Hello,

We sell construction toys online, direct to families. We want a humanoid robot kit that a child of eight or over builds from motorised blocks without tools, then runs from a phone over Bluetooth. We plan 30,000 kits a year at a middle price.

The finished robot has to stand on a bookshelf: at most 320 mm tall, 220 mm wide with its arms hanging and 120 mm deep. Keep it under 1.2 kg. It should wave, squat, and dance with steps in which one foot leaves the floor. Each hand should carry 50 g with the arm in any position. We expect 45 minutes of mixed play on a charge from our existing 9.6 V, 1 A plug-in charger.

Children will record moves by posing the limbs by hand, and they will force them. Stripped joints are the commonest reason for returns in this class of toy. The robot will also fall over on hard floors. When a joint does fail, we want to post out a replacement that the family fits without tools. One switch must stop everything.

The parts must join our present building sets. Those have beams 6 mm square with 4 mm holes every 6 mm, and each hole has a 5 mm recess, 0.8 mm deep, at both ends.

Parcels lie in cold vans and robots stand on sunny window sills, so it must bear -5 to 60 °C. It has to pass EN 71-1 and EN 62115.

Our factory moulds plastics and assembles its own small drives. The budget covers at most fifty plastic moulds, and there is no paint shop.

Please send us a proposal.

The designer's answer:

## What posing, forcing and posting demand

Hand posing means that every joint must turn backward through its gears. Forcing means that the gears need strength beyond the motor's own torque. Replacement by post favours one drive for every joint. The existing sets fix the grid: 6 mm pitch and 4 mm holes.

For the loads I estimate torso and head at 306 g, each arm at 109 g and each leg at 203 g, together 0.93 kg. I specify 1.05 kg as the ceiling.

## Sixteen joints from one servo

Each leg gets hip roll, hip pitch, knee, ankle pitch and ankle roll. Each arm gets shoulder pitch, shoulder roll and elbow. Head and waist are fixed.

| Choice | Alternative | Why it loses |
|---|---|---|
| One servo size | Larger ones in the legs | Another case, two covers, horn, U-bracket and vented cover: 45 + 6 = 51 moulds |
| Ankle roll | Four joints a leg | A 10° lean would lift one edge of the 48 mm foot by 8 mm |
| Spur gears | Worm gear | Can't be posed by hand; a forced limb breaks it |
| Sideways tab and slot | Horn screwed on | Needs a tool |
| Two cells, 7.4 V | One cell | Doubles a leg's 3.2 A; the plugs bear 3.5 A |
| Pack on the back | Pack in the chest | The shoulder servos and their plates leave 18 x 30 mm; the pack's section is 12.4 x 34.5 |

## Torque at each joint

The motor gives 3 mN m per ampere. Four stages give 4.4 x 4.6 x 3.67 x 3.2 = 237.5:1. At 0.8 A and 70% efficiency that makes 0.40 N m, which I rate at 0.39, and at the 0.4 A that the motor bears for long, 0.20 N m, rated at 0.19. Unloaded, 24,000 rpm becomes about 600°/s.

| Joint | Static need | Against 0.19 N m |
|---|---|---|
| Shoulder pitch | 50 g at 127 mm, arm's 109 g taken at the elbow, 61.5 mm: 0.13 N m | Enough |
| Shoulder roll | 50 g at 113.5 mm, 89 g taken at 48 mm: 0.10 N m | Enough |
| Elbow | 50 g and the forearm's 39 g, both taken at 65.5 mm: 0.06 N m | Enough |
| Hip roll | One leg, body upright: 524 g at 24 mm and 203 g at 48 mm: 0.22 N m | Too much for long |
| Hip pitch | Leg swung 60° back, its 167 g taken at the foot: 0.17 N m | Enough |
| Knee | Deepest squat, 339 g taken over the hip, 28 mm behind the knee: 0.09 N m | Enough |
| Ankle pitch | One leg | Mass centre must stay within 23 mm |
| Ankle roll | Mass centre over the foot's inner edge, 15 mm off: 0.13 N m | Enough |

The hip roll decides how the robot steps. It first leans 10°, which shifts trunk and arms by 114.5 x sin 10° = 20 mm. That alone brings the mass centre 524 x 20 / 930 = 11 mm across. The foot's inner edge is 9 mm from the middle, so the mass centre is over one foot before the other lifts. The hip still carries about 0.2 N m, so these are steps and not poses.

## Gears meant to survive a forced limb

At stall the last wheel's teeth take 0.39 N m / 6.4 mm = 61 N. On a pinion tooth 2.7 mm wide at module 0.4, with a form factor of 0.25, that is about 226 N/mm². Nylon would strip, so all four gears are hardened steel.

The output gear's collar runs in a bronze bush in the top cover, and its spindle in a sintered bush in the deck. Hip roll, ankle roll and shoulder pitch hang on the horn alone; the other joints get an idler pin opposite it.

A potentiometer sits directly on the output spindle, whose flat is 0.02 mm tight in the rotor, so gear backlash doesn't enter the reading. The bridge limits the current to 0.8 A. The servo goes limp after 2 s at that limit, or at 70 °C.

## Slots for torque, pins for the rest

The horn ends in a 13 mm square tab, whose top stands about 4 mm above the case. It can't enter a closed fork along its axis, so it slides in sideways. That lets each fork be one piece. Ribs leave the tab 0.04 mm of play, and two detents on sprung bars hold it; I expect 15 to 35 N to click it in or out.

Beams and most of the armour use split pins. Their 3.88 mm shanks allow for scatter in hole pitch, and prongs swelling to 4.08 mm rub in the hole and take out the shake.

## Legs that fold without colliding

In the shin, the knee servo's front corners sweep a radius of 17.3 mm and the ankle servo's rear corners 30.7 mm. The axes therefore stand 48.5 mm apart, which leaves 0.5 mm. With the trunk upright and the feet flat, 45° at the ankle and 35° at the hip allow 80° at the knee and lower the body by about 23 mm.

## Trunk, backpack and leads

Four identical tab plates tie the shoulder servos together, and a fifth carries the hip roll servos. The control box, 54 x 60 x 36 mm, is pinned on behind. The switch box forms the face; its switch cuts the supply to all drives.

One chain of leads would carry 16 x 0.8 = 12.8 A. Five chains carry at most 4 x 0.8 = 3.2 A each. Leads cross the joints in free loops.

Bought parts are the N20 motors, potentiometers, gear pins, spindle bushes, screws, plugs, slide switch, light pipe and the 1.2 Ah pack, which has 1.4 mm to swell. The gears, output bushes and boards must be ordered too, as your factory moulds plastics.

## Materials and processes

At 30,000 kits, moulding suits every plastic piece. Colour goes into the resin, since there is no paint shop. Most walls that lie along the mould's opening are drafted, generally by 0.6°.

| Pieces | Material | Process and what it asks |
|---|---|---|
| Servo case and covers, brackets, tab plates, heel and wrist blocks | PC-ABS, for sprung detents and falls | Injection moulding; slides form slots and side holes |
| Horn | PC | Injection moulding, parted under its plate |
| Armour, beams, feet, boxes | ABS | Injection moulding; thin shells, bosses at the pins |
| Snap pins | Acetal, for springing prongs | Injection moulding; gates kept clear of neighbours |
| Four gears | 42CrMo4 steel | Metal injection moulding, hardened; output journals ground |
| Output bush | Phosphor bronze | Turned from bar, knurled |
| Boards | FR4 | Printed circuits; motors, potentiometers and switch are soldered on |

One fairing pair serves knees, forearms, flanks, waist, epaulets and chest sides. One shin fits both legs.

## Building and mending

The factory delivers finished servos and boxes. The child builds the trunk, legs and arms separately, stands up the legs, slides the trunk down into the hip servos, and then slides on the arms. Chest, head and the leads' ends at the box follow. A socket that a later piece hides gets its plug first.

To change a servo, the family takes off what covers it, unplugs its leads, pulls the idler pin by the gap under its head, where there is one, and slides the servo out.

## Check against the brief

- **Size:** met, 195 wide x 108 deep x 288 mm tall.
- **Mass:** met by estimate, 1.05 kg at most.
- **50 g in each hand:** met for a held load, 0.13 of 0.19 N m at the worst joint. The hands are rigid, so a load must fit the grip or be pinned on.
- **Wave and squat:** met, with a squat of only about 23 mm.
- **Dance steps:** to be tested. The robot can't stand on one leg for long.
- **45 minutes:** to be tested. At an average of 11 W the pack lasts 8.9 Wh / 11 W = 0.8 h, with little to spare. Constant dancing at 2 to 3 A gives 24 to 36 minutes.
- **Existing charger:** met; 9.6 V lies above the full pack's 8.4 V. At 0.3 A a charge takes about four hours.
- **Posing and forcing by hand:** to be tested. The spur gears turn backward, but the push needed against the motor's geared-up friction isn't worked out. Nor is a forced limb's load on teeth, horn and stops, which can exceed that at stall.
- **Falls:** to be tested.
- **Building and replacement without tools:** not met at the feet, hips, control box and face, otherwise to be tested. Nothing that the child builds needs a tool, but I expect each pin to need 20 to 35 N to push in and 35 to 60 N to pull out. The heel blocks press onto eight pins at once, which at 8 x 20 = 160 N or more is too hard for small hands. Before release, headed pins that go in and come out singly must replace these, and eight-year-olds must try fitting them; how fingers reach them has to be worked out, and they may take a 46th mould. The control box, the hips' tab plate under it and the face also press onto four pins each, and each pulls off with 4 x 35 = 140 N or more. Changing a shoulder pitch servo means pulling off the box, so headed pins must be worked out for all three too.
- **One switch:** met. There are no brakes, so the robot sags when it is switched off, and standing on a bookshelf is not met with the power off. It could then drop from the bookshelf onto a child, so before release a stand built of beams must be shown to hold its trunk there with the power off; the stand's footing has to be worked out within the 120 mm of depth.
- **Existing sets:** met: 6 mm beams, 4 mm holes every 6 mm, 5 mm recesses 0.8 mm deep.
- **-5 to 60 °C:** to be tested. At 60 °C the servos are only 10 °C below cut-out. How long they can work there has to be worked out, and the pack needs its maker's rating for 60 °C.
- **EN 71-1 and EN 62115:** to be tested. With its catch alone, the battery hatch would open with a finger nail and let a child reach the lithium-ion pack. Two captive screws therefore lock it, so changing the pack takes a screwdriver. Their 2.2 mm threads bite in 1.9 mm holes in the hatch, which should keep them there when they are loosened.
- **Fifty moulds, no paint:** met, with 45 plastic mouldings.
- **Bluetooth:** to be tested. The controller on the main board is a module with Bluetooth Low Energy. Such modules stand about 3 mm high, and 7 mm are free above the board; the range beside the pack has to be tried. The phone's app is still to be written.
- **Middle price:** not costed. Quotes for the sixteen servos' parts must come first, and we need your target price.

The other weak spots are the 0.5 mm between the servos in a squat, toes that point down by only 10°, and lead loops that can snag. The gap has to be worked out with the mouldings' tolerances and the bearings' play, and the loops need guides. The model doesn't yet have the headed pins at the heels, hips, control box and face, the stand or these guides.

design.py (build123d, millimetres) builds the pieces and their assembly, and ends with product, the parts list, where each made piece names the folder of its shop programs. Its other words: bodies: what moves as one, the first standing still; joins: how the copies of a body hold; joints: a tree, each at 0 in the pose drawn; couples: gears, screws, belts and cables; cables: drawn only; order: each copy with the way it comes from, and how far; show: about six seconds of the product at work; yearly: how many are made in a year; spec: the ratings, loads, sizes and flows of such a product; drives: what moves each axis; tools: tool points with their payload; balances: it walks, flies, swims or balances. Part 1 of 3:

FILE: design.py
"""Servo building-block humanoid: sixteen bus servos, slide-in brackets, beams, snap pins and armour."""
import math
from collections import defaultdict
from functools import cache

from build123d import *


# ---- The kit's standard faces
GRID = 6
HALF = GRID / 2
DRAFT, SHUT_OFF = 0.6, 3
SLOPE = math.tan(math.radians(DRAFT))
HOLE_D, STEP_D, STEP_H = 4, 5, 0.8
THIN = HALF - STEP_H  # the wall that a short pin's barb reaches behind
PIN_PLAY = 0.12  # takes up the scatter of two mouldings' hole pitches; the prongs' grip takes out the shake
PIN_D, PIN_BORE, SPACER = HOLE_D - PIN_PLAY, 1.9, 2.4
BARB_ROOM = 0.2  # between a spacer pin's barb and the step that it catches behind, with the flange seated
THIN_SPACER = 0.9  # sets a flank between the shoulder servo and the elbow's idler pin
GRIP_D, GRIP_L = 4.08, 1.2  # the prongs swell behind their barbs and rub in the hole, so that a beam on one pin stays put
IDLER_D, IDLER_HOLE, IDLER_SHANK = 4.8, 5, 3.94
IDLER_HEAD_D, NAIL_GAP, IDLER_RAMP = 6.2, 0.7, 0.55  # two nails under its head draw an idler pin with about 25 N
BARB_D, BARB_RAMP, BARB_NOSE, BARB_W, PIN_NOSE_D = 4.6, 0.25, 0.45, 2.8, 3.7
COLLAR_D, COLLAR_H = 4.9, 0.7
GATE_FLAT = 2  # from the axis, on the collar; the gate's stub has 0.5 of room in the hole's step
HEAD_FLAT = 2.5  # from the axis, on a head's rim; the gate's stub clears the next head and the seat's wall
PIN_HEAD_D, PIN_HEAD_H = 5.8, 1.6
SPLIT_W, SPLIT_L, SHORT_SPLIT_L = 1.8, 4.2, 3.9  # a pin goes in with 20 to 35 N and comes out with 35 to 60 N
TAB_W, TAB_T, TAB_RISE = 13, 2, 4
HUB_D, HUB_CORE, GROOVE_DEEP, GROOVE_W = 7.5, 3.5, 0.4, 1.8
SLOT_W, SLOT_H, SLOT_END = 13.7, 2.8, 7.6
SLOT_MID = TAB_RISE - TAB_T / 2
NECK_W, DETENT_H = 7.7, 0.4
RIB_W, RIB_RAMP, FLOOR_RIB_Y = 0.7, 1.5, 3.3
RIB_PLAY = 0.04  # the ribs' crests are level and all but touch the tab, so that it can't rock
# Each detent sits on a bar that a slit frees; a tab clicks in and out with 15 to 35 N.
BLIND_SLIT, SIDE_SLIT, THROUGH_SLIT = (-5.5, 7.4, 1.1), (-3.1, 7.4, 1), (-5.5, 5.5, 1)
SLIT_EDGE, NECK_R = NECK_W / 2 + 2, 0.7
LIP_RIB_Y = SLIT_EDGE + 0.1  # the rib on each lip begins outside its slit
CROSS_BEAM, SIDE_RAIL = "zzyy", "zzzzyzzzzzy"  # each letter is one hole's direction
L_BEAM, SHORT_L_BEAM, LONG_L_BEAM = (3, 2), (2, 2), (6, 9)  # holes in each leg
EDGE_R, LEAD_IN = 0.4, 0.3
SKIN = 1.5  # armour shells
ENGRAVE = 0.3

# ---- Servo; its origin is on the output axis at half height, the rear toward -x
SERVO_L, SERVO_W, SERVO_FRONT = 36, 30, 9
SERVO_REAR = SERVO_L - SERVO_FRONT
SERVO_MID = SERVO_FRONT - SERVO_L / 2
SERVO_HALF = SERVO_W / 2
BAND = 9  # half the height of the slotted middle case
COVER_W, COVER_TOP, COVER_WALL, COVER_R = 21, 14.8, 1.2, 2.2
COVER_FILLET = COVER_WALL / 2  # inside corners
ROOM_HALF, ROOM_FRONT, ROOM_REAR = 8.4, 7.5, -21.6
CASE_SCREWS = [(x, y) for x in (6.6, -19.4) for y in (7, -7)]
CASE_SCREW_SEAT, CASE_SCREW_HOLE, CASE_SCREW_PILOT, CASE_SCREW_HEAD, CASE_BOSS_D, SMALL_BOSS_D = 12.9, 2, 1.35, 3.5, 5.4, 3.8
SPIGOT_D, SPIGOT_H, SPIGOT_PLAY = 3.4, 0.8, (0.12, 0.2)
HOOD_W, HOOD_OUT, HOOD_H, MOUTH_W, MOUTH_H = 10.6, 12.3, 5.2, 8.4, 4.2
IDLER_BOSS_D, IDLER_BOSS_TOP = 6.8, -11.6
REAR_HOLE_X, REAR_HOLE_D = -24.3, 3.5  # narrower than a pin hole
MOTOR_X, MOTOR_D, MOTOR_FLATS, MOTOR_L, MOTOR_NOSE_D = -16.5, 12, 10, 15, 4  # N20 can motor
MOTOR_BOSS, MOTOR_TAG, MOTOR_TAG_Y = (4.8, 1.1), (1.5, 0.3), 4.2  # its rear bearing, and its flat tags as cut after soldering
DECK_LOW, DECK_TOP = 2.8, 3.8
AXLE_X, AXLE_D, AXLE_L, AXLE_FOOT = -8.4, 1.5, 12, 1.7
AXLE_PLAY = 0.07  # in the top cover, so that the pin finds its seat with the spigots in theirs
GEAR_PLAY, SEAT_PLAY, GRIND_STOCK = 0.04, 0.04, 0.1  # on the diameter: running fits, moulded pilots, and what is ground off
SPINDLE_BUSH = (2, 5, 2)  # bore, outside and length of the sintered bush in the deck, ISO 2795
SPINDLE_D, SPINDLE_END, SHAFT_FLAT = SPINDLE_BUSH[0] - GEAR_PLAY, -1.2, 0.45  # the output gear's own shaft
# Module, teeth of the pinion, teeth of the wheel, underside and top of the wheel; from the motor on
STAGES = [(0.3, 10, 44, 4.2, 5.3), (0.3, 10, 46, 5.6, 7.0), (0.3, 12, 44, 7.3, 9.1), (0.4, 10, 32, 9.4, 12.1)]
TOOTH_SHIFT, BACKLASH, PRESSURE_ANGLE, END_PLAY = 0.35, 0.05, 20, 0.1
SPLINE_D, SPLINE_ROOT, SPLINE_TEETH, HORN_NECK_D, NECK_PLAY = 4.6, 4, 12, 6.6, 0.15
SHANK_TOP, HORN_SCREW_SEAT, HORN_SCREW_D, HORN_TAP_DRILL, HORN_TAP_DEEP, HORN_DRILL_DEEP = 16, 17.4, 2, 1.6, 4.2, 5.4
BUSH_BORE, BUSH_D, BUSH_LOW, BUSH_TOP, BUSH_CHAMFER = 8, 9.6, 12.2, 14.2, 0.2
JOURNAL_D, JOURNAL_TOP = BUSH_BORE - GEAR_PLAY, 14.6  # the output gear's collar, which runs in that bush
POT_W, POT_H, POT_TOP, POT_LEG_X, POT_LEG_PITCH, ROTOR_D, ROTOR_H = 9, 4.6, 1, 5.4, 2.5, 3.4, 2.5
POT_CHEEK, POT_PINCH = 1.2, 0.12  # two cheeks, at their roots so much closer than the potentiometer is wide, keep its body from turning
ROTOR_GRIP = 0.02  # across its flat the spindle is so much thicker than the rotor's bore, so that the angle is read without backlash
SERVO_BOARD_Z, SERVO_BOARD_T, SERVO_BOARD_HALF, SERVO_BOARD_REAR, SERVO_BOARD_EAR = -13.2, 0.8, 9, -18.5, 7.6

# ---- Leads: three flat-bonded cores of AWG 24 between Molex Pico-SPOX plugs
SOCKET_PITCH, SOCKET = 1.5, (5.8, 4.9, 3.3)  # width, depth and height of a three-pole header, Molex 87438
PLUG = (5.4, 2.8, 1.4)  # what stands out of that header
PLUG_IN, PLUG_Z = 11, SERVO_BOARD_Z + SERVO_BOARD_T + SOCKET[2] / 2  # the header's mouth in a servo
PLUG_GRIP, GRIP_Z = (14, 5, 2.4), -11.7  # the bar that is moulded onto a servo's plug; it lies outside the hood, in the step beside the cover
PLUG_BOOT, SWITCH_BOOT = (6.6, 4.4, 7), (4.4, 4, 5)  # the straight grips of the other plugs
LEAD_T, BEND_RATIO = 1.2, 3.1
SHOULDER_LOOP_Z = 157  # the shoulder's lead hangs so low that it reaches round the flank with the arm swung forward and out

# ---- Axes of the left side
LEG_X, ARM_X, ARM_Y = 24, 66, -2
ANKLE_Z, SHIN_L, U_DEPTH = 34, 48.5, 21
KNEE_Z = ANKLE_Z + SHIN_L
HIP_Z = KNEE_Z + SERVO_REAR + U_DEPTH
HIP_ROLL_Z = HIP_Z + SERVO_REAR - SERVO_FRONT
SHOULDER_Z, SHOULDER_DROP = 228, 13.5
ARM_Z = SHOULDER_Z - SHOULDER_DROP
ELBOW_Z = ARM_Z - SERVO_REAR - U_DEPTH

# ---- Brackets
FORK = SERVO_HALF + HALF  # outside of a bracket's arms
U_W, U_TIP, U_ROW, U_RIB = 24, 9, 12, 8
SLOT_BLOCK = 18
SHIN_FRONT, SHIN_REAR, SHIN_END, SHIN_PLATE, SHIN_CORNER, SHIN_R = 23, 9, 33.5, 16, 9, 8
SHOULDER_BASE, SHOULDER_TOP, SHOULDER_LOW, SHOULDER_OUT, SHOULDER_KNEE, SHOULDER_HEEL = 27, 25, 9.5, 10, 8.5, 3.5
SHOULDER_LEAN = 1.1  # the top edge falls 4 degrees toward the base, behind the plate
REAR_PLATE_X, REAR_PLATE_Z = -13.5, (11.5, 17.5)
PLATE_L, PLATE_IN, PLATE_OUT, PLATE_FLOOR = 69, 9, 12, 1.6  # tab plates of the torso
PLATE_COLUMNS, PLATE_ROWS, PLATE_EDGE_HOLES = (-9, -3, 3, 9), (-4.5, 1.5, 7.5), (18, 24, 30)
PLATE_POCKET_IN, PLATE_RIM, GROOVE_WINDOW = 13.5, 1.5, 1.4
PLATE_FILLET = PLATE_FLOOR / 2  # inside corners
BLOCK_W, BLOCK_WALL = 18, 2
HEEL_D, WRIST_H, WRIST_TAB_X = 14, 17.5, 3

# ---- Foot
FOOT_X, FOOT_W, FOOT_FRONT, FOOT_REAR, FOOT_H = 33, 48, 39, 48, 10
FOOT_R, FOOT_CHAMFER, FOOT_WALL, SOLE_T, FOOT_BOSS_D = 4, 2, 2, 1.6, 7.6
FOOT_FILLET = 1.2  # inside, between the walls and the deck
FOOT_PINS = [(x, y) for x in (-12, 12) for y in (-28.5, 17)]
FOOT_PIN_SEAT = FOOT_H - STEP_H
HEEL_ROWS, HEEL_FLANGE = (-2, 10), 13.5  # from a heel block's middle; its second row of pins goes through a flange behind it
HEEL_SLOT = 0.2  # that row's holes are so much longer than wide, so that all four pins go in
HEEL_PINS = [(x, SERVO_W + row) for row in HEEL_ROWS for x in (-12, -6, 6, 12)]
HEEL_H = ANKLE_Z - SERVO_HALF - FOOT_H
HEEL_WALL_Y, HEEL_WALL_TOP, HEEL_WALL_R = 45.2, 33, 1.5
VENT_D, VENT_PITCH, VENT_Y = 2.6, 5, -9

# ---- Armour
FAIRING_L, FAIRING_SHORT, FAIRING_W, FAIRING_TIP, FAIRING_GAP = 42, 31, 18, 4.5, 1.5
FAIRING_CROWN, FAIRING_FLAT, FAIRING_DROP, FAIRING_EDGE, FAIRING_DEEP = 0.3, 5.5, 6, 7, 12
FAIRING_ROW, FAIRING_EYE, EYE_D = (21, 27, 33), (9, 15), 7.2
CHEST_L, CHEST_W, CHEST_H, CHEST_EDGE, CHEST_FLAT, CHEST_BRIDGE, CHEST_EYE = 54, 18, 11.5, 5.5, 3, 14, (18, 15)
CHEST_END_HOLES, CHEST_PLAIN_HOLE = [(3, 3), (9, 3)], (3, 8.4)
LID_L, LID_W, LID_CROWN, LID_SAG, LID_R, LID_NOTCH = 35, 29.6, 4.4, 2.2, 3, (11, 1.5)
LID_VENT, LID_VENT_X, LID_PANEL = (1.1, 7), -13, 8.5
PAULDRON = [(-20.5, 25.5), (-9.5, 25.5), (10, 6.5), (10, -6.5), (7, -9.5), (-7.5, -9.5), (-20.5, 4.5)]
PAULDRON_TOP, PAULDRON_T, PAULDRON_RIDGE, PAULDRON_FALL, PAULDRON_BROW, PAULDRON_BROW_FALL = 5.7, 1.7, -4, 8, 14.5, 15
CALF = [(-16, 25), (-8.5, 32.3), (7.5, 32.3), (7.5, 16), (3.2, 9)]
CALF_RIB, CALF_RIB_PITCH = (1.2, 56), 4.8
CALF_FACE, CALF_VENT, CALF_VENT_X, CALF_VENT_PITCH, CALF_STRIP_X, CALF_HOLE_Z = 7.5, (3.6, 1.1), -6.3, 2.4, -15, 3.4

# ---- Control box
BOX_W, BOX_L, BOX_H, BOX_SEAM, BOX_R = 54, 60, 36, 12, 2.5
BOX_FILLET = 1  # the lid's inside corners
BOX_Y = ARM_Y + SERVO_HALF + GRID
BOX_LOW = HIP_ROLL_Z + SERVO_REAR + GRID
BOX_Z = BOX_LOW + BOX_L / 2
BOX_SCREWS = [(side * x, y) for side in (-1, 1) for x, y in ((12, -15), (14.5, 13))]
BOX_SCREW_SEAT, BOX_SCREW_HOLE, BOX_SCREW_PILOT, BOX_SCREW_HEAD = 8.4, 2.5, 1.75, 4.6
BOX_PIN_X = PLATE_COLUMNS[-1]
BOX_FLOOR_PINS = [SHOULDER_Z + PLATE_ROWS[-1] - BOX_Z, SHOULDER_Z - 2 * SERVO_FRONT - PLATE_ROWS[-1] - BOX_Z]
BOX_END_PINS = [SERVO_W + row - BOX_Y for row in (PLATE_ROWS[0], PLATE_ROWS[-1])]
BOX_CLUSTERS, BOX_CLUSTER_Z = (-21, 0), 28.5  # the hatch's screws take the room at the upper end
MAIN_BOARD = (48.6, 54.6, 1.6)
BOX_FEET, BOX_SLIT, BOX_END_WINDOW = (6, 12, 0.8), (1.4, 9), (2.4, 15.5)
BATTERY, BATTERY_Y = (34.5, 52, 12.4), 0.7  # two 603450 cells with their protection board and wrap
HATCH_T, HATCH_W, SWELL = 1.6, 37, 1.4  # the pack has 11% of its thickness to swell
WELL_W, WELL_L, WELL_FLOOR = 35, BATTERY[1] + 0.5, BOX_H - HATCH_T - SWELL - BATTERY[2]
WELL_START, WELL_UNDER = BATTERY_Y - WELL_L / 2, WELL_FLOOR - SKIN
NICHE_W, NICHE_END, TONGUE_X, TONGUE = 32, -21.5, 11.5, (7, 3.2, 1.2)
SKIRT_Y, SKIRT_SEAM, HATCH_CHAMFER = 28.3, 24, 1.2
CATCH_W, CATCH_LOW, CATCH_BARB, NAIL_ROOM = 14, 17.3, 0.6, 2.5
HATCH_SCREW, HATCH_SCREW_SEAT, HATCH_EAR, HATCH_EAR_LOW = (21.8, 20), BOX_H - 1.9, 6.4, BOX_H - 2.7  # one on each side
CAPTIVE_HOLE, HATCH_BOSS_LOW = 1.9, 23.6  # the screw's thread bites in that hole, so that it stays in the hatch when it is loosened
NAIL_NOTCH, LAMP, LAMP_D, CLUSTER_DIMPLE = (1.5, 14, 1), (-21.6, 13.25), 2.5, 1.6
LIGHT_PIPE_L, LAMP_FLANGE, BOX_ROOF = 23.2, (3.3, 0.8), 2
BATTERY_PLUG, BATTERY_SOCKET_TOP, BATTERY_PLUG_SIZE = (8, -25.2), 16.6, (14.4, 3.3, 1.4)  # nine poles of the leads' series
SWITCH_PLUG = (3.05, 3.2, 1.5)
# Side (+x or -x), place along the box and width of each socket's window
BOX_SOCKETS = {"sensor": (-1, -10, 7.2), "left leg": (-1, -1.5, 6.4), "left arm": (-1, 6.5, 6.4),
               "hips": (1, -9.5, 6.4), "right leg": (1, -1.5, 6.4), "right arm": (1, 6.5, 6.4), "switch": (1, 14.5, 4.8)}
BOX_JACK, SOCKET_H, SOCKET_MOUTH, SMALL_SOCKET_MOUTH = (-1, -21.4, 8.6, 5.8), 3.9, 25.6, 26.5

# ---- Switch box, which is the face
FACE_W, FACE_H, FACE_ROOM, FACE_HOLE_X = 30, 18, (16.4, 15), 12
FACE_SCREWS, FACE_SCREW_SEAT = [(-6, -5.3), (6, -5.3)], 3
SWITCH, SWITCH_Y, SWITCH_KNOB, SWITCH_THROW, SWITCH_PITCH = (8.6, 3.6, 3.6), 3, 1.8, 2, 2.5  # SS12 slide switch
SWITCH_BOARD, SWITCH_BOARD_Y, FACE_SOCKET, FACE_SOCKET_Y = (15.6, 11.4, 1), 1.1, (4.25, 3.2, 4.2), -2.05
SWITCH_BOARD_TOP = GRID - SKIN - SWITCH[2]

X, Y, Z = Vector(1, 0, 0), Vector(0, 1, 0), Vector(0, 0, 1)
LOW = (Align.CENTER, Align.CENTER, Align.MIN)
HIGH = (Align.CENTER, Align.CENTER, Align.MAX)
CUT = Mode.SUBTRACT


def frame(origin, x, z):
    return Plane(origin, x_dir=x, z_dir=z).location


def facing(origin, way):
    return Plane(origin, z_dir=way).location


def level(z):
    return Plane.XY.offset(z)


def downward(z):
    """A sketch plane that is extruded toward -z; its y is the piece's -y."""
    return Plane((0, 0, z), x_dir=X, z_dir=-Z)


# ---- Features that many pieces share

@cache
def pin_hole(length=GRID):
    """A stepped pin hole from z = 0 down."""
    with BuildPart() as hole:
        Cylinder(HOLE_D / 2, length, align=HIGH)
        with Locations((0, 0, 0), (0, 0, -length)):
            Cylinder(STEP_D / 2, 2 * STEP_H)
    return hole.part


@cache
def wall_hole(length=HALF):
    """A pin hole that is cored from one side only, from z = 0 down."""
    with BuildPart() as hole:
        Cylinder(HOLE_D / 2, length + 0.4, align=HIGH)
        Cylinder(STEP_D / 2, 2 * STEP_H)
    return hole.part


@cache
def idler_hole():
    """The bearing in a bracket's second arm, or a hole that barbs pass freely, from z = 0 down."""
    with BuildPart() as hole:
        Cylinder(IDLER_HOLE / 2, GRID + 0.8)
    return hole.part


@cache
def post(d, height):
    """A drafted round boss, d across at its root on z = 0."""
    with BuildPart() as boss:
        Cone(d / 2, d / 2 - height * SLOPE, height, align=LOW)
    return boss.part


@cache
def sink(d, height):
    """A drafted counterbore, d across at its floor on z = 0."""
    with BuildPart() as hole:
        Cone(d / 2, d / 2 + height * SLOPE, height, align=LOW)
    return hole.part


@cache
def pad(length, width, height):
    """A drafted rib or pocket, of that size at its root on z = 0."""
    with BuildPart() as rib:
        with BuildSketch():
            Rectangle(length, width)
        extrude(amount=height, taper=DRAFT)
    return rib.part


@cache
def pocket(length, width, depth, r):
    """A drafted pocket, of that size at its mouth on z = 0, with its inside corners rounded."""
    with BuildPart() as room:
        add(pad(length, width, depth))
        fillet(room.edges().filter_by(lambda edge: edge.center().Z > depth / 4), r)
    return room.part


@cache
def lead_in(d, size=LEAD_IN):
    """The chamfer at the mouth of a hole that runs from z = 0 down."""
    with BuildPart() as mouth:
        Cone(d / 2 - 0.1, d / 2 + size, size + 0.1, align=HIGH)
    return mouth.part


@cache
def slot_rib(run, width):
    """A rib of a T-slot: its level crest lies on z = 0, and runs out in a ramp at x = run. Its flanks are drafted."""
    with BuildPart() as rib:
        with BuildSketch(Plane.XZ):
            Polygon((-SLOT_END, -1), (run, -1), (run, -0.6), (run - RIB_RAMP, 0), (-SLOT_END, 0), align=None)
        extrude(amount=width / 2, both=True)
        with BuildSketch(Plane.YZ.offset(-SLOT_END)):
            Rectangle(width, GRID)
        extrude(amount=run + SLOT_END, taper=DRAFT, mode=Mode.INTERSECT)
    return rib.part


@cache
def t_slot(run, through=False, beyond=0):
    """A ribbed T-slot with two detents. The tab's seat is the origin, +z goes into the piece, the mouth is at x = run; the bare chamber may go on beyond it."""
    grow, depth = 2 * (run + beyond) * SLOPE, SLOT_MID - SLOT_H / 2
    thick, wide = (TAB_T + RIB_PLAY) / 2, (TAB_W + RIB_PLAY) / 2
    edge = [(0, NECK_W / 2 - DETENT_H), (GROOVE_W / 2, NECK_W / 2), (run - 1, NECK_W / 2 + run * SLOPE), (run, NECK_W / 2 + 0.5)]
    edge = edge if through else [(-NECK_W / 2, NECK_W / 2), (-GROOVE_W / 2, NECK_W / 2), *edge]
    with BuildPart() as slot:
        with BuildSketch(Plane((run + beyond, 0, SLOT_MID), x_dir=Y, z_dir=-X)):
            Rectangle(SLOT_W + grow, SLOT_H + grow)
        extrude(amount=run + beyond + SLOT_END * (not through), taper=DRAFT)
        for side in (1, -1):
            with Locations(frame((0, side * FLOOR_RIB_Y, SLOT_MID + thick), X, -Z), frame((0, side * wide, SLOT_MID), X, -side * Y)):
                add(slot_rib(run, RIB_W), mode=CUT)
            with Locations((0, side * (LIP_RIB_Y + 1), SLOT_MID - thick)):
                add(slot_rib(run, 2), mode=CUT)
        with BuildSketch(level(-0.5)) as neck:
            Polygon(*[(x, -y) for x, y in edge], *edge[::-1], align=None)
            if not through:
                fillet(neck.vertices().group_by(Axis.X)[0], NECK_R)
        extrude(amount=depth + 1)
        if through:
            mirror(about=Plane.YZ)
    return slot.part


@cache
def flex_windows(slit=BLIND_SLIT, through=False, lap=0):
    """The slits behind a T-slot's detents. Where the lips face into a fork, they are cored through the slot's floor."""
    start, end, bar = slit
    width = SLIT_EDGE - NECK_W / 2 - bar
    with BuildPart() as slits:
        with BuildSketch(level(-0.5)):
            with Locations(((start + end) / 2, 0)):
                with GridLocations(0, 2 * SLIT_EDGE - width, 1, 2):
                    SlotOverall(end - start + 2 * lap, width + 2 * lap)
        extrude(amount=5 * GRID if through else SLOT_MID)
    return slits.part


@cache
def detent_window():
    """The opening behind a blind T-slot through which the mould forms its detents."""
    with BuildPart() as window:
        with Locations((-NECK_W / 4, 0, SLOT_MID)):
            Box(NECK_W / 2, NECK_W, GRID, align=LOW)
    return window.part


def hub_outline(grooves):
    with BuildSketch() as hub:
        Circle(HUB_D / 2)
        with PolarLocations(HUB_D / 2 - GROOVE_DEEP, grooves, start_angle=90):
            Polygon((0, 0), (2 * GROOVE_DEEP, -0.85 * GROOVE_W), (2 * GROOVE_DEEP, 0.85 * GROOVE_W), align=None, mode=CUT)
    return hub.sketch


@cache
def tab(grooves=2, upright=False):
    """The square plate on its grooved hub, standing on z = 0. It slides along x, and is moulded along y or upright."""
    with BuildPart() as male:
        with BuildSketch(level(-0.3)):
            add(hub_outline(grooves))
        extrude(amount=SLOT_MID)
        if upright:
            with Locations((0, 0, TAB_RISE - TAB_T)):
                add(pad(TAB_W, TAB_W, TAB_T))
        else:
            with BuildSketch(Plane.XZ):
                with Locations((0, TAB_RISE - TAB_T - LIP_RIB_Y * SLOPE)):  # the drafted underside is true to size where the lips' ribs bear
                    Rectangle(TAB_W, HALF, align=LOW[1:])
            extrude(amount=TAB_W / 2, both=True, taper=DRAFT)
            split(bisect_by=level(TAB_RISE), keep=Keep.BOTTOM)
    return male.part


@cache
def barb_channel(width, length):
    """A shallow drafted groove in a wall's inner face, where pins' barbs spread. It lies on z = 0 and narrows from x = 0 toward -x."""
    with BuildPart() as channel:
        with BuildSketch(Plane((0, 0, 0), x_dir=Y, z_dir=-X)):
            Rectangle(width + 2 * length * SLOPE, 2 * (STEP_H + length * SLOPE))
        extrude(amount=length, taper=DRAFT)
    return channel.part


# ---- Snap pins

def pin_end(length, ramp, shank):
    """The half outline of one end. Its barb spreads into the step at the last hole's far end; the barb's back is a ramp, so that it pulls out."""
    step = length - STEP_H
    tip = step + ramp + 0.05 + BARB_NOSE
    return [(shank / 2, step - GRIP_L), (GRIP_D / 2, step - GRIP_L + 0.3), (GRIP_D / 2, step), (BARB_D / 2, step + ramp), (BARB_D / 2, step + ramp + 0.05),
            (PIN_NOSE_D / 2, tip), (PIN_BORE / 2, tip)]


def snap_pin(middle, below, above=0, spacer=0, ramp=BARB_RAMP, shank=PIN_D):
    """A hollow pin along z: a middle's half outline between split, barbed ends of the given lengths. A long end has the same short prongs as the others."""
    ends = [(0, -1, below), (spacer, 1, above)] if above else [(0, -1, below)]
    with BuildPart() as pin:
        with BuildSketch(Plane((0, 0, 0), x_dir=Y, z_dir=X)):
            Polygon(*[(r, -z) for r, z in pin_end(below, ramp, shank)[::-1]], *middle, *[(r, spacer + z) for r, z in (pin_end(above, ramp, shank) if above else [])], align=None)
        revolve(axis=Axis.Z)
        for root, way, length in ends:
            with Locations((0, 0, root + way * length)):
                Box(SPLIT_W, 2 * GRID, 2 * (SHORT_SPLIT_L if length < GRID else SPLIT_L), mode=CUT)
                with GridLocations(0, BARB_W + HALF, 1, 2):  # flats, so that the squeezed barb passes
                    Box(GRID, HALF, 2 * (STEP_H + GRIP_L), mode=CUT)
    return pin.part


def plain_pin(below, above):
    """The collar's middle is on z = 0."""
    with BuildPart() as pin:
        add(snap_pin([(PIN_D / 2, -COLLAR_H), (COLLAR_D / 2, -COLLAR_H), (COLLAR_D / 2, COLLAR_H), (PIN_D / 2, COLLAR_H)], below, above))
        if above >= GRID:  # a short end's split runs through the collar, and that pin is gated at its tip
            with Locations(facing((0, GATE_FLAT, 0), Y)):
                Box(GRID, GRID, HALF, align=LOW, mode=CUT)
    return pin.part


def headed_pin(length):
    """The head bears on z = 0, and the shank points to -z."""
    with BuildPart() as pin:
        add(snap_pin([(PIN_D / 2, -COLLAR_H), (COLLAR_D / 2, -COLLAR_H), (COLLAR_D / 2, 0), (PIN_HEAD_D / 2, 0), (PIN_HEAD_D / 2, PIN_HEAD_H - 0.5),
                      (PIN_HEAD_D / 2 - 0.5, PIN_HEAD_H), (PIN_BORE / 2, PIN_HEAD_H)], length))
        with Locations(facing((HEAD_FLAT, 0, 0), X)):
            Box(GRID, GRID, HALF, align=LOW, mode=CUT)
    return pin.part


def spaced_pin(spacer):
    """The flange that keeps two pieces apart stands on z = 0."""
    lower = [(PIN_D / 2, -COLLAR_H), (COLLAR_D / 2, -COLLAR_H), (COLLAR_D / 2, 0), (PIN_HEAD_D / 2, 0)]
    return snap_pin([*lower, *[(r, spacer - z) for r, z in lower[::-1]]], GRID + BARB_ROOM, GRID + BARB_ROOM, spacer)


def make_pin():
    return plain_pin(GRID, GRID)


def make_short_pin():
    return plain_pin(GRID, HALF)


def make_long_pin():
    return plain_pin(GRID, 2 * GRID)


def make_spacer_pin():
    return spaced_pin(SPACER)


def make_thin_spacer_pin():
    return spaced_pin(THIN_SPACER)


def make_head_pin():
    return headed_pin(GRID + HALF)


def make_short_head_pin():
    return headed_pin(GRID)


def make_idler_pin():
    """The bracket's outer face is z = 0; the head stands clear of it."""
    shoulder, rim = COVER_TOP - FORK, IDLER_HEAD_D / 2
    return snap_pin([(IDLER_SHANK / 2, shoulder), (IDLER_D / 2 - 0.2, shoulder), (IDLER_D / 2, shoulder + 0.2), (IDLER_D / 2, NAIL_GAP), (rim, NAIL_GAP),
                     (rim, PIN_HEAD_H - 0.3), (rim - 0.3, PIN_HEAD_H), (PIN_BORE / 2, PIN_HEAD_H)], GRID, ramp=IDLER_RAMP, shank=IDLER_SHANK)


# ---- Beams

def outer_edges(bar):
    return bar.edges().filter_by(lambda edge: edge.geom_type == GeomType.CIRCLE or edge.length > GRID + 1)


def beam(holes):
    """A beam along x with its first hole at the origin; each letter is one hole's direction."""
    last = GRID * (len(holes) - 1)
    with BuildPart() as bar:
        with Locations((last / 2, 0, 0)):
            Box(last, GRID, GRID)
        for x, way in ((0, holes[0]), (last, holes[-1])):
            with Locations(frame((x, 0, 0), X if x == 0 else -X, Z if way == "z" else Y)):
                Cylinder(HALF, GRID)
        fillet(outer_edges(bar), EDGE_R)
        with Locations(*[facing(X * GRID * k + way * HALF, way) for k, way in enumerate(Z if letter == "z" else Y for letter in holes)]):
            add(pin_hole(), mode=CUT)
    return bar.part


def l_beam(down, along):
    """The corner is the origin; one leg hangs toward -z with its holes along x, the other runs toward +x with its holes along z."""
    with BuildPart() as bar:
        with BuildSketch(Plane.XZ) as outline:
            Polygon((-HALF, HALF), (-HALF, -GRID * down), (HALF, -GRID * down), (HALF, -HALF), (GRID * along, -HALF), (GRID * along, HALF), align=None)
            fillet(outline.vertices().sort_by_distance((-HALF, HALF, 0))[0], 1.5)
        extrude(amount=HALF, both=True)
        with Locations(frame((0, 0, -GRID * down), Z, X), frame((GRID * along, 0, 0), -X, Z)):
            Cylinder(HALF, GRID)
        fillet(outer_edges(bar), EDGE_R)
        with Locations(*[frame((-HALF, 0, -GRID * (k + 1)), Z, -X) for k in range(down)], *[Pos(GRID * (k + 1), 0, HALF) for k in range(along)]):
            add(pin_hole(), mode=CUT)
    return bar.part


def make_beam_3():
    return beam("z" * 3)


def make_beam_4():
    return beam("z" * 4)


def make_beam_5():
    return beam("z" * 5)


def make_beam_7():
    return beam("z" * 7)


def make_beam_9():
    return beam("z" * 9)


def make_cross_beam():
    return beam(CROSS_BEAM)


def make_side_rail():
    return beam(SIDE_RAIL)


def make_l_beam():
    return l_beam(*L_BEAM)


def make_short_l_beam():
    return l_beam(*SHORT_L_BEAM)


def make_long_l_beam():
    return l_beam(*LONG_L_BEAM)


# ---- Servo

SIDE_SEATS = [frame((x, side * SERVO_HALF, 0), way, -side * Y) for x, way in ((0, X), (2 * SERVO_MID, -X)) for side in (1, -1)]
REAR_SEAT = frame((-SERVO_REAR, 0, 0), Z, X)


def can_outline(play=0):
    with BuildSketch() as can:
        Circle(MOTOR_D / 2 + play)
        Rectangle(MOTOR_FLATS + 2 * play, 2 * MOTOR_D, mode=Mode.INTERSECT)
    return can.sketch


def make_servo_case():
    lower, upper = DECK_LOW + BAND, BAND - DECK_TOP
    wall_x, seat = MOTOR_X + MOTOR_FLATS / 2, SPINDLE_BUSH[1] - 0.04
    with BuildPart() as case:
        with BuildSketch(level(-BAND)):
            with Locations((SERVO_MID, 0)):
                RectangleRounded(SERVO_L, SERVO_W, 0.5)
        extrude(amount=2 * BAND)
        fillet(case.edges().filter_by(Plane.XY), EDGE_R)
        # Under the deck: motor pocket and main room, with a wall between them
        with BuildSketch(level(-BAND)):
            with Locations((MOTOR_X, 0)):
                add(can_outline(0.17))
        extrude(amount=lower, taper=DRAFT, mode=CUT)
        with BuildSketch(level(-BAND)):
            with Locations((MOTOR_X, 0)):
                add(can_outline(0.17 + LEAD_IN))
        extrude(amount=2 * LEAD_IN, taper=45, mode=CUT)
        for start, end in ((MOTOR_X + 0.5, wall_x + 0.17), (wall_x + 1.1, ROOM_FRONT)):
            with Locations(((start + end) / 2, 0, -BAND)):
                add(pad(end - start, 2 * ROOM_HALF, lower), mode=CUT)
        with Locations(*[(x, y - math.copysign(1.4, y), -BAND) for x, y in CASE_SCREWS[2:]]):  # the rear screws pass in grooves beside the motor
            add(pad(CASE_SCREW_HOLE + 0.1, 2.8, lower), mode=CUT)
        # Over the deck: the gears' room
        gear_room = ROOM_FRONT - ROOM_REAR - 1
        with Locations(frame((ROOM_FRONT - gear_room / 2, 0, BAND), X, -Z)):
            add(pad(gear_room, 2 * ROOM_HALF, upper), mode=CUT)
        with Locations(*[(x, y, DECK_TOP) for x, y in CASE_SCREWS]):
            add(post(CASE_BOSS_D, upper))
        with Locations(*[frame((x, y, DECK_LOW), X, -Z) for x, y in CASE_SCREWS[:2]]):
            add(post(CASE_BOSS_D, lower))
        split(bisect_by=Plane.YZ.offset(SERVO_FRONT), keep=Keep.BOTTOM)
        with Locations((0, 0, DECK_TOP)):  # the second wheel passes the front bosses
            add(sink(STAGES[1][0] * (STAGES[1][2] + 2.7), upper), mode=CUT)
        # Seats of the gear pin, the spindle's bush, the second gear and the potentiometer
        with Locations((AXLE_X, 0, AXLE_FOOT - 1.2)):
            Cylinder(1.7, DECK_LOW - AXLE_FOOT + 1.2, align=LOW)
        with Locations((AXLE_X, 0, DECK_TOP)):
            Cylinder(1.7, STAGES[0][3] - END_PLAY - DECK_TOP, align=LOW)
        with Locations((0, 0, POT_TOP)):
            Cylinder(seat / 2 + 1.2, DECK_LOW - POT_TOP, align=LOW)
        with BuildSketch(level(DECK_TOP)):  # half a ring, which the first wheel passes
            Circle(seat / 2 + 1.6)
            Circle(seat / 2 + 0.5, mode=CUT)
            Rectangle(GRID, 2 * GRID, align=(Align.MAX, Align.CENTER), mode=CUT)
        extrude(amount=STAGES[1][3] - END_PLAY - DECK_TOP, taper=2 * DRAFT)
        with Locations(*[frame((0, side * (POT_W - POT_PINCH + POT_CHEEK) / 2, DECK_LOW), X, -Z) for side in (1, -1)]):
            add(pad(GRID, POT_CHEEK, DECK_LOW - POT_TOP + 2))
        chamfer(case.edges().filter_by(Axis.X).sort_by_distance((0, 0, POT_TOP - 2))[:2], LEAD_IN)
        with Locations((AXLE_X, 0, AXLE_FOOT)):  # the pin is pressed in
            Cylinder((AXLE_D - 0.01) / 2, BAND, align=LOW, mode=CUT)
        with Locations((AXLE_X, 0, STAGES[0][3] - END_PLAY)):
            add(lead_in(AXLE_D), mode=CUT)
        Cylinder(SPINDLE_D / 2 + 0.3, 2 * BAND, mode=CUT)
        with Locations((0, 0, DECK_TOP)):
            Cylinder(seat / 2, SPINDLE_BUSH[2], align=HIGH, mode=CUT)
            add(lead_in(seat), mode=CUT)
        with Locations(facing((MOTOR_X, 0, DECK_LOW), -Z)):
            Cylinder((MOTOR_NOSE_D + SEAT_PLAY) / 2, BAND, align=HIGH, mode=CUT)
            add(lead_in(MOTOR_NOSE_D), mode=CUT)
        with Locations(*[facing((x, y, (DECK_LOW + DECK_TOP) / 2), way) for x, y in CASE_SCREWS for way in (Z, -Z)]):
            add(sink(CASE_SCREW_HOLE, SERVO_HALF), mode=CUT)
        for pair, play in zip((CASE_SCREWS[:2], CASE_SCREWS[2:]), SPIGOT_PLAY):  # the front spigots set the cover's bush over the deck's
            with Locations(*[(x, y, BAND) for x, y in pair]):
                Cylinder((SPIGOT_D + play) / 2, SPIGOT_H + 0.1, align=HIGH, mode=CUT)
        # Five T-slots, eight pin holes and the windows behind those
        with Locations(*SIDE_SEATS, REAR_SEAT):
            add(t_slot(SERVO_FRONT), mode=CUT)
        for seats, slit in ((SIDE_SEATS, SIDE_SLIT), ([REAR_SEAT], BLIND_SLIT)):
            with Locations(*seats):
                add(flex_windows(slit), mode=CUT)
        for side in (1, -1):
            with Locations(frame((SERVO_MID, side * SERVO_HALF, 0), X, side * Y)):
                with GridLocations(GRID, 2 * GRID, 2, 2):
                    add(wall_hole(), mode=CUT)
        with Locations((SERVO_MID, 0, BAND), (SERVO_MID, 0, -BAND)):
            with GridLocations(GRID, 2 * (SERVO_HALF - HALF), 2, 2):
                Box(STEP_D, 2 * STEP_H, 2 * HALF, mode=CUT)
    return case.part


def cover_outline():
    with BuildSketch() as outline:
        with Locations((SERVO_MID, 0)):
            RectangleRounded(SERVO_L, COVER_W, COVER_R)
    return outline.sketch


def cover_room(rear=ROOM_REAR):
    """The hollow of either cover, from z = 0 up."""
    front = SERVO_FRONT - COVER_WALL
    with BuildPart() as room:
        with Locations(((front + rear) / 2, 0, 0)):
            add(pocket(front - rear, COVER_W - 2 * COVER_WALL, COVER_TOP - COVER_WALL - BAND, COVER_FILLET))
    return room.part


def make_servo_top():
    ceiling, height, bosses = COVER_TOP - COVER_WALL, COVER_TOP - BAND, BUSH_LOW + END_PLAY
    with BuildPart() as cover:
        with BuildSketch(level(BAND)):
            add(cover_outline())
        extrude(amount=height, taper=DRAFT)
        chamfer(cover.edges().group_by(Axis.Z)[-1], 0.3)
        with Locations((0, 0, BAND)):
            add(cover_room(ROOM_REAR + 0.5), mode=CUT)
        with BuildPart():
            with Locations(*[frame((x, y, ceiling), X, -Z) for x, y in CASE_SCREWS]):
                add(post(CASE_BOSS_D, ceiling - BAND))
            split(bisect_by=Plane.YZ.offset(SERVO_FRONT - 0.3), keep=Keep.BOTTOM)
        with Locations(*[(x, y, BAND) for x, y in CASE_SCREWS]):
            Cylinder(SPIGOT_D / 2, SPIGOT_H, align=HIGH)
        chamfer(cover.edges().group_by(Axis.Z)[0], LEAD_IN)
        with Locations(*[facing((x, y, CASE_SCREW_SEAT), -Z) for x, y in CASE_SCREWS]):
            add(sink(CASE_SCREW_HOLE - 0.1, height), mode=CUT)
        with Locations(*[(x, y, CASE_SCREW_SEAT) for x, y in CASE_SCREWS]):
            Cylinder(CASE_SCREW_HEAD / 2, height, align=LOW, mode=CUT)
        # Seats of the bush and the gear pin
        for x, d in ((0, BUSH_D + 2.4), (AXLE_X, 5.2)):
            with Locations((x, 0, bosses)):
                Cylinder(d / 2, ceiling - bosses, align=LOW)
        with Locations((0, 0, BUSH_LOW)):
            Cylinder(BUSH_D / 2 - 0.04, BUSH_TOP - BUSH_LOW, align=LOW, mode=CUT)
            Cylinder(BUSH_BORE / 2 + 0.15, height, align=LOW, mode=CUT)
        with Locations((AXLE_X, 0, AXLE_FOOT + AXLE_L + END_PLAY)):
            Cylinder((AXLE_D + AXLE_PLAY) / 2, HALF, align=HIGH, mode=CUT)
        for x, d, size in ((0, BUSH_D - 0.08, 0.2), (AXLE_X, AXLE_D, 0.4)):
            with Locations(facing((x, 0, bosses), -Z)):
                add(lead_in(d, size), mode=CUT)
        # The way into the rear T-slot, the label's recess and the index line
        with Locations(frame((SLOT_MID - SERVO_REAR, 0, COVER_TOP), X, -Z)):
            add(pad(SLOT_H + 0.15, SLOT_W + 0.4, height), mode=CUT)
            with Locations((-SLOT_MID, 0, 0)):
                add(pad(GRID, NECK_W + 0.8, height), mode=CUT)
        with BuildSketch(level(COVER_TOP)):
            with Locations((-14, 0)):
                RectangleRounded(5, 8, 1)
            with Locations((SERVO_FRONT - 2.3, 0)):
                Rectangle(HALF, 0.6)
        extrude(amount=-0.2, mode=CUT)
        with Locations((SERVO_FRONT, 0, COVER_TOP)):
            Box(0.5, 0.6, HALF, align=HIGH, mode=CUT)
    return cover.part


def make_servo_bottom():
    floor, height = COVER_WALL - COVER_TOP, COVER_TOP - BAND
    with BuildPart() as cover:
        with BuildSketch(downward(-BAND)):
            add(cover_outline())
        extrude(amount=height, taper=DRAFT)
        chamfer(cover.edges().group_by(Axis.Z)[0], 0.3)
        with Locations(frame((SERVO_MID, 0, -BAND), X, -Z)):
            add(pad(HOOD_W, 2 * HOOD_OUT, HOOD_H))
            add(pad(MOUTH_W, SERVO_W, MOUTH_H), mode=CUT)
        with Locations(frame((0, 0, -BAND), X, -Z)):
            add(cover_room(), mode=CUT)
        with Locations(*[(x, y, floor) for x, y in CASE_SCREWS]):
            add(post(SMALL_BOSS_D, -BAND - floor))
        for x, y in CASE_SCREWS:  # each boss is joined to its corner
            with Locations((x + math.copysign(0.85, x + 10), y + math.copysign(1.3, y), floor)):
                add(pad(2.2, 2.6, -BAND - floor))
        with Locations(*[(x, y, floor) for x, y in CASE_SCREWS]):
            add(sink(CASE_SCREW_PILOT - 0.05, height), mode=CUT)
        with BuildSketch(level(-BAND)):
            with Locations((MOTOR_X, 0)):
                add(can_outline(0.12))
        extrude(amount=floor + BAND + 0.9, taper=DRAFT, mode=CUT)
        # Ledges for the board, the idler's boss, and three holes at the rear
        with Locations((SERVO_MID, 0, floor)):
            with GridLocations(16, 16.4, 2, 2):
                Box(2, 1.2, SERVO_BOARD_Z - floor, align=LOW)
        with Locations((0, 0, floor)):
            Cylinder(IDLER_BOSS_D / 2, IDLER_BOSS_TOP - floor, align=LOW)
        with Locations((0, 0, -SERVO_HALF)):
            Cylinder(HOLE_D / 2, GRID, align=LOW, mode=CUT)
        with Locations((0, 0, THIN - SERVO_HALF)):
            Cylinder(STEP_D / 2, GRID, align=LOW, mode=CUT)
        with Locations(*[facing((REAR_HOLE_X, y, -COVER_TOP), -Z) for y in (-GRID, 0, GRID)]):
            CounterSinkHole(REAR_HOLE_D / 2, HOLE_D / 2 + 0.2, height, 90)
    return cover.part


def spline_outline(play=0):
    with BuildSketch() as spline:
        Circle((SPLINE_ROOT + play) / 2)
        with PolarLocations(SPLINE_ROOT / 2, SPLINE_TEETH):
            Circle((SPLINE_D - SPLINE_ROOT + play) / 2)
    return spline.sketch


def make_horn():
    """Its round neck sits in the output gear's collar and on its spline, and the screw draws it down on the wheel."""
    top, foot = SERVO_HALF + TAB_RISE, STAGES[-1][4]
    with BuildPart() as horn:
        with BuildSketch(level(top)):
            RectangleRounded(TAB_W, TAB_W, 1.6)
        extrude(amount=-TAB_T)
        chamfer(horn.edges().group_by(Axis.Z)[-1], 0.3)
        with BuildSketch(downward(top - TAB_T)):
            add(hub_outline(4))
        extrude(amount=top - TAB_T - COVER_TOP, taper=DRAFT)
        with Locations((0, 0, top - TAB_T)):
            add(lead_in(HUB_D))
        with Locations((0, 0, foot)):
            Cylinder(HORN_NECK_D / 2, COVER_TOP - foot, align=LOW)
        chamfer(horn.edges().group_by(Axis.Z)[0], LEAD_IN)
        with BuildSketch(level(foot)):
            add(spline_outline(SEAT_PLAY))
        extrude(amount=SHANK_TOP + 0.2 - foot, mode=CUT)
        with Locations(facing((0, 0, foot), -Z)):
            add(lead_in(SPLINE_ROOT, 0.4), mode=CUT)
        with Locations((0, 0, top)):
            CounterBoreHole(HORN_SCREW_D / 2 + 0.1, 2.3, top - HORN_SCREW_SEAT)
        with BuildSketch(level(top)):  # the four marks by which the horn is set against the case's index line
            for k, corners in enumerate((3, 4, 5, 12)):
                with Locations(Rot(0, 0, 90 * k) * Pos(4.3, 0)):
                    RegularPolygon(1.2, corners)
        extrude(amount=-0.2, mode=CUT)
    return horn.part


def make_output_bush():
    """Knurled outside, and shut in between the cover's shoulder and the output gear."""
    with BuildPart() as bush:
        with Locations((0, 0, BUSH_LOW)):
            Cylinder(BUSH_D / 2, BUSH_TOP - BUSH_LOW, align=LOW)
            Cylinder(BUSH_BORE / 2, GRID, align=LOW, mode=CUT)
        chamfer(bush.edges().filter_by(GeomType.CIRCLE).group_by(Axis.Z)[-1], BUSH_CHAMFER)
    return bush.part


def make_spindle_bush():
    with BuildPart() as bush:
        Cylinder(SPINDLE_BUSH[1] / 2, SPINDLE_BUSH[2], align=HIGH)
        Cylinder(SPINDLE_BUSH[0] / 2, SPINDLE_BUSH[2], align=HIGH, mode=CUT)
        chamfer(bush.edges().filter_by(GeomType.CIRCLE), 0.15)
    return bush.part


@cache
def gear_outline(module, teeth, pinion):
    """Involute teeth. A pinion is shifted out and has a tooth on +x; a wheel is shifted in and has a gap there."""
    shift, alpha = TOOTH_SHIFT if pinion else -TOOTH_SHIFT, math.radians(PRESSURE_ANGLE)
    pitch = module * teeth / 2
    base, root, tip = pitch * math.cos(alpha), pitch + module * (shift - 1.25), pitch + module * (shift + 0.95)
    thick = module * (math.pi / 2 + 2 * shift * math.tan(alpha)) - BACKLASH / 2

    def spot(r, tooth, side):
        roll = math.acos(min(base / r, 1))
        angle = 2 * math.pi * (tooth + 0.5 * (not pinion)) / teeth + side * (thick / 2 / pitch + math.tan(alpha) - alpha - math.tan(roll) + roll)
        return r * math.cos(angle), r * math.sin(angle)

    flank = (root, (max(root, base) + tip) / 2, tip)
    edges = []
    for k in range(teeth):
        edges += [Edge.make_three_point_arc(*[spot(r, k, -1) for r in flank]), Edge.make_line(spot(tip, k, -1), spot(tip, k, 1)),
                  Edge.make_three_point_arc(*[spot(r, k, 1) for r in flank[::-1]]), Edge.make_line(spot(root, k, 1), spot(root, k + 1, -1))]
    return Face(Wire(edges))


def cluster_gear(stage):
    """The wheel of one stage with the next stage's pinion on top of it. The second one runs on the output gear's spindle, the others on the pin."""
    bore = (SPINDLE_D if stage == 1 else AXLE_D) + GEAR_PLAY
    module, _, teeth, low, top = STAGES[stage]
    next_module, next_teeth, _, _, next_top = STAGES[stage + 1]
    with BuildPart() as gear:
        with BuildSketch(level(low)):
            add(gear_outline(module, teeth, False))
        extrude(amount=top - low)
        with BuildSketch(level(top)):
            add(gear_outline(next_module, next_teeth, True))
        extrude(amount=min(next_top + 0.2 - top, HALF))
        Cylinder(bore / 2, SERVO_HALF, align=LOW, mode=CUT)
        with Locations(Pos(0, 0, next_top + 0.2) if stage == 1 else facing((0, 0, low), -Z)):  # the end at which the shaft enters
            add(lead_in(bore), mode=CUT)
    return gear.part


def make_first_gear():
    return cluster_gear(0)


def make_second_gear():
    return cluster_gear(1)


def make_third_gear():
    return cluster_gear(2)


def d_outline(play=0, flat=SHAFT_FLAT):
    with BuildSketch() as shape:
        Circle((AXLE_D + play) / 2)
        with Locations((flat + play / 2 + 1, 0)):
            Rectangle(2, 2, mode=CUT)
    return shape.sketch


def output_gear_blank(stock=0):
    """Its collar runs in the cover's bush. Its spindle carries the second gear, runs in the deck's bush, and turns the potentiometer by a flat."""
    module, _, teeth, low, top = STAGES[-1]
    spindle, journal, bore = (SPINDLE_D + stock) / 2, (JOURNAL_D + stock) / 2, (HORN_NECK_D + NECK_PLAY) / 2
    step = POT_TOP + 0.3
    with BuildPart() as gear:
        with BuildSketch(level(top)):
            add(spline_outline())
        extrude(amount=SHANK_TOP - top)
        with Locations((0, 0, SHANK_TOP)):
            Cone(SPLINE_ROOT / 2 + GRID - 0.1, SPLINE_ROOT / 2 - 0.1, GRID, align=HIGH, mode=Mode.INTERSECT)
        with BuildSketch(level(low)):
            add(gear_outline(module, teeth, False))
        extrude(amount=top - low)
        with BuildSketch(Plane.XZ):
            Polygon((bore, top), (journal, top), (journal, JOURNAL_TOP - LEAD_IN - stock / 2), (JOURNAL_D / 2 - LEAD_IN, JOURNAL_TOP), (bore, JOURNAL_TOP), align=None)
            Polygon((0, step), (AXLE_D / 2, step), (spindle, step + LEAD_IN), (spindle, low - 0.2), (SPINDLE_D / 2 + 0.2, low), (0, low), align=None)
        revolve(axis=Axis.Z)
        with BuildSketch(level(SPINDLE_END + LEAD_IN)):
            add(d_outline(flat=SHAFT_FLAT + GEAR_PLAY + ROTOR_GRIP))
        extrude(amount=step - SPINDLE_END - LEAD_IN)
        extrude(gear.faces().sort_by(Axis.Z)[0], amount=LEAD_IN, taper=40)
    return gear.part


def make_output_gear():
    with BuildPart() as gear:
        add(output_gear_blank())
        with Locations((0, 0, SHANK_TOP)):
            Hole(HORN_SCREW_D / 2, HORN_TAP_DEEP)  # M2
        with BuildSketch(Plane.XZ):
            with Locations((0, SHANK_TOP - HORN_DRILL_DEEP)):
                Polygon((0, 0), (HORN_TAP_DRILL / 2, 0.3 * HORN_TAP_DRILL), (HORN_TAP_DRILL / 2, HORN_DRILL_DEEP), (0, HORN_DRILL_DEEP), align=None)
        revolve(axis=Axis.Z, mode=CUT)
    return gear.part


def make_motor():
    rear = DECK_LOW - MOTOR_L
    with BuildPart() as motor:
        with BuildSketch(level(rear)):
            add(can_outline())
        extrude(amount=MOTOR_L)
        with Locations((0, 0, DECK_LOW)):
            Cylinder(MOTOR_NOSE_D / 2, DECK_TOP - DECK_LOW, align=LOW)
        with Locations((0, 0, rear)):
            Cylinder(MOTOR_BOSS[0] / 2, MOTOR_BOSS[1], align=HIGH)
            with GridLocations(0, 2 * MOTOR_TAG_Y, 1, 2):
                Box(*MOTOR_TAG, rear - SERVO_BOARD_Z + 0.1, align=HIGH)
        with Locations((0, 0, rear + 1)):
            Cylinder(0.53, MOTOR_L, align=LOW, mode=CUT)
    return motor.part

def make_motor_shaft():
    module, teeth, _, low, top = STAGES[0]
    with BuildPart() as shaft:
        with BuildSketch(level(low - END_PLAY)):
            add(gear_outline(module, teeth, True))
        extrude(amount=top - low + 3 * END_PLAY)
        with Locations((0, 0, low)):
            Cylinder(0.5, low - DECK_LOW + MOTOR_L - 1.1, align=HIGH)
    return shaft.part


def make_potentiometer():
    low = POT_TOP - POT_H
    with BuildPart() as pot:
        with Locations((0, 0, low)):
            Box(POT_W, POT_W, POT_H, align=LOW)
        with Locations((POT_LEG_X, 0, low + 0.6)):
            with GridLocations(0, POT_LEG_PITCH, 1, 3):
                Cylinder(0.35, low + 0.7 - SERVO_BOARD_Z, align=HIGH)
                Box(2, 0.8, 0.4)
        with Locations((0, 0, POT_TOP - ROTOR_H - 2 * END_PLAY)):
            Cylinder(ROTOR_D / 2 + 0.05, POT_H, align=LOW, mode=CUT)
    return pot.part


def make_potentiometer_rotor():
    with BuildPart() as rotor:
        with BuildSketch(level(POT_TOP - END_PLAY)):
            Circle(ROTOR_D / 2)
            add(d_outline(GEAR_PLAY), mode=CUT)
        extrude(amount=-ROTOR_H)
        with Locations((0, 0, POT_TOP - END_PLAY)):
            add(lead_in(AXLE_D), mode=CUT)
    return rotor.part


def servo_board_outline():
    front = SERVO_FRONT - COVER_WALL - 0.3
    with BuildSketch() as outline:
        with Locations(((front + SERVO_BOARD_REAR) / 2, 0)):
            Rectangle(front - SERVO_BOARD_REAR, 2 * SERVO_BOARD_HALF)
        for x, y in CASE_SCREWS:
            with Locations((x + math.copysign(1.8, x), y + math.copysign(1.8, y))):
                RectangleRounded(8, 8, 2, mode=CUT)
        with Locations((SERVO_MID, 0)):  # an ear under each socket lies in the cover's hood
            Rectangle(SERVO_BOARD_EAR, 2 * PLUG_IN)
        with Locations((MOTOR_X - GRID / 2, 0)):
            SlotCenterToCenter(GRID, MOTOR_BOSS[0] + 0.4, mode=CUT)
        Circle(IDLER_BOSS_D / 2 + 0.15, mode=CUT)
    return outline.sketch


SERVO_BOARD_HOLES = [(MOTOR_X, side * MOTOR_TAG_Y, 1.7) for side in (1, -1)] + [(POT_LEG_X, k * POT_LEG_PITCH, 0.9) for k in (1, 0, -1)]


def make_servo_board():
    with BuildPart() as board:
        with BuildSketch():
            add(servo_board_outline())
            for x, y, d in SERVO_BOARD_HOLES:
                with Locations((x, y)):
                    Circle(d / 2, mode=CUT)
        extrude(amount=SERVO_BOARD_T)
    return board.part


def pan_screw(d, length, head_d, head_h, point):
    with BuildPart() as screw:
        with BuildSketch(Plane.XZ):
            Polygon((0, -length), (d / 2 - point[0], -length), (d / 2, point[1] - length), (d / 2, 0), (head_d / 2, 0), (head_d / 2, 0.55 * head_h),
                    (0.34 * head_d, head_h), (0, head_h), align=None)
        revolve(axis=Axis.Z)
        with BuildSketch(level(head_h)):
            Rectangle(0.55 * head_d, 0.15 * head_d)
            Rectangle(0.15 * head_d, 0.55 * head_d)
        extrude(amount=-0.6 * head_h, mode=CUT)
    return screw.part


def make_case_screw():
    return pan_screw(1.7, 26, 3.2, 1.41, (0.7, 1.36))


def make_horn_screw():
    return pan_screw(HORN_SCREW_D, 5, 4, 1.6, (0.25, 0.24))


def make_box_screw():
    return pan_screw(2.2, 9.5, 4.2, 1.83, (0.9, 1.76))


def make_switch_screw():
    return pan_screw(1.7, 7, 3.2, 1.41, (0.7, 1.36))


def make_gear_pin():
    with BuildPart() as pin:
        Cylinder(AXLE_D / 2, AXLE_L, align=LOW)
        chamfer(pin.edges().filter_by(GeomType.CIRCLE), 0.15)
    return pin.part


# ---- Brackets and connectors

def make_u_bracket():
    """The servo's axis is x, its horn on the +x side; the base lies below."""
    block, rib, floor = SERVO_HALF + GRID, FORK + GRID, HALF - U_DEPTH
    with BuildPart() as bracket:
        with BuildSketch(Plane.XZ) as section:
            Polygon((-FORK, -U_DEPTH), (FORK, -U_DEPTH), (FORK, -U_TIP), (block, -U_TIP), (block, -U_RIB / 2), (rib, -U_RIB / 2), (rib, U_RIB / 2),
                    (block, U_RIB / 2), (block, U_TIP), (SERVO_HALF, U_TIP), (SERVO_HALF, floor), (-SERVO_HALF, floor), (-SERVO_HALF, U_TIP), (-FORK, U_TIP), align=None)
            chamfer(section.vertices().group_by(Axis.Y)[0], 1.5)
        extrude(amount=U_W / 2, both=True, taper=DRAFT)
        with BuildSketch(Plane.YZ):
            with Locations((U_W / 2, U_TIP), (-U_W / 2, U_TIP)):
                Rectangle(2, 2, rotation=45)
        extrude(amount=-SERVO_W, mode=CUT)
        with Locations(frame((SERVO_HALF, 0, 0), Y, X)):
            add(t_slot(U_W / 2, through=True), mode=CUT)
            add(flex_windows(THROUGH_SLIT, through=True), mode=CUT)
        for side in (1, -1):  # room for the barbs of the pins that hold a guard
            with Locations(frame((SERVO_HALF, side * U_W / 2, -U_ROW), side * Y, X)):
                add(barb_channel(STEP_D, U_W / 2), mode=CUT)
            with Locations(facing((rib - THIN - 1.5, side * U_W / 2, 0), -side * Y)):
                add(pad(STEP_D + 0.3, 3.3, U_W / 2), mode=CUT)
        row = (-GRID, 0, GRID)
        with Locations(*[facing((side * FORK, y, -U_ROW), side * X) for side in (1, -1) for y in row], *[facing((rib, y, 0), X) for y in row],
                       *[facing((-FORK, y, z), -X) for y, z in ((-GRID, 0), (GRID, 0), (0, -GRID), (0, GRID))]):
            add(wall_hole(), mode=CUT)
        with Locations(facing((-FORK, 0, 0), -X)):
            add(idler_hole(), mode=CUT)
        with Locations(frame((0, 0, -U_DEPTH), X, -Z)):
            add(tab(4))
        with Locations(facing((0, 0, floor), -Z)):
            add(sink(HUB_CORE, HALF + TAB_RISE), mode=CUT)
    return bracket.part


def shin_room():
    """The hollow of the shin, which opens toward +y."""
    front = HALF - SHIN_FRONT
    with BuildPart() as room:
        with BuildSketch() as section:
            Polygon((SERVO_HALF + front * SLOPE, front), (SERVO_HALF + SERVO_W * SLOPE, SERVO_W), (-SERVO_HALF - SERVO_W * SLOPE, SERVO_W), (-SERVO_HALF - front * SLOPE, front), align=None)
            fillet(section.vertices().group_by(Axis.Y)[0], SHIN_R - HALF)
        extrude(amount=2 * SHIN_END, both=True)
    return room.part
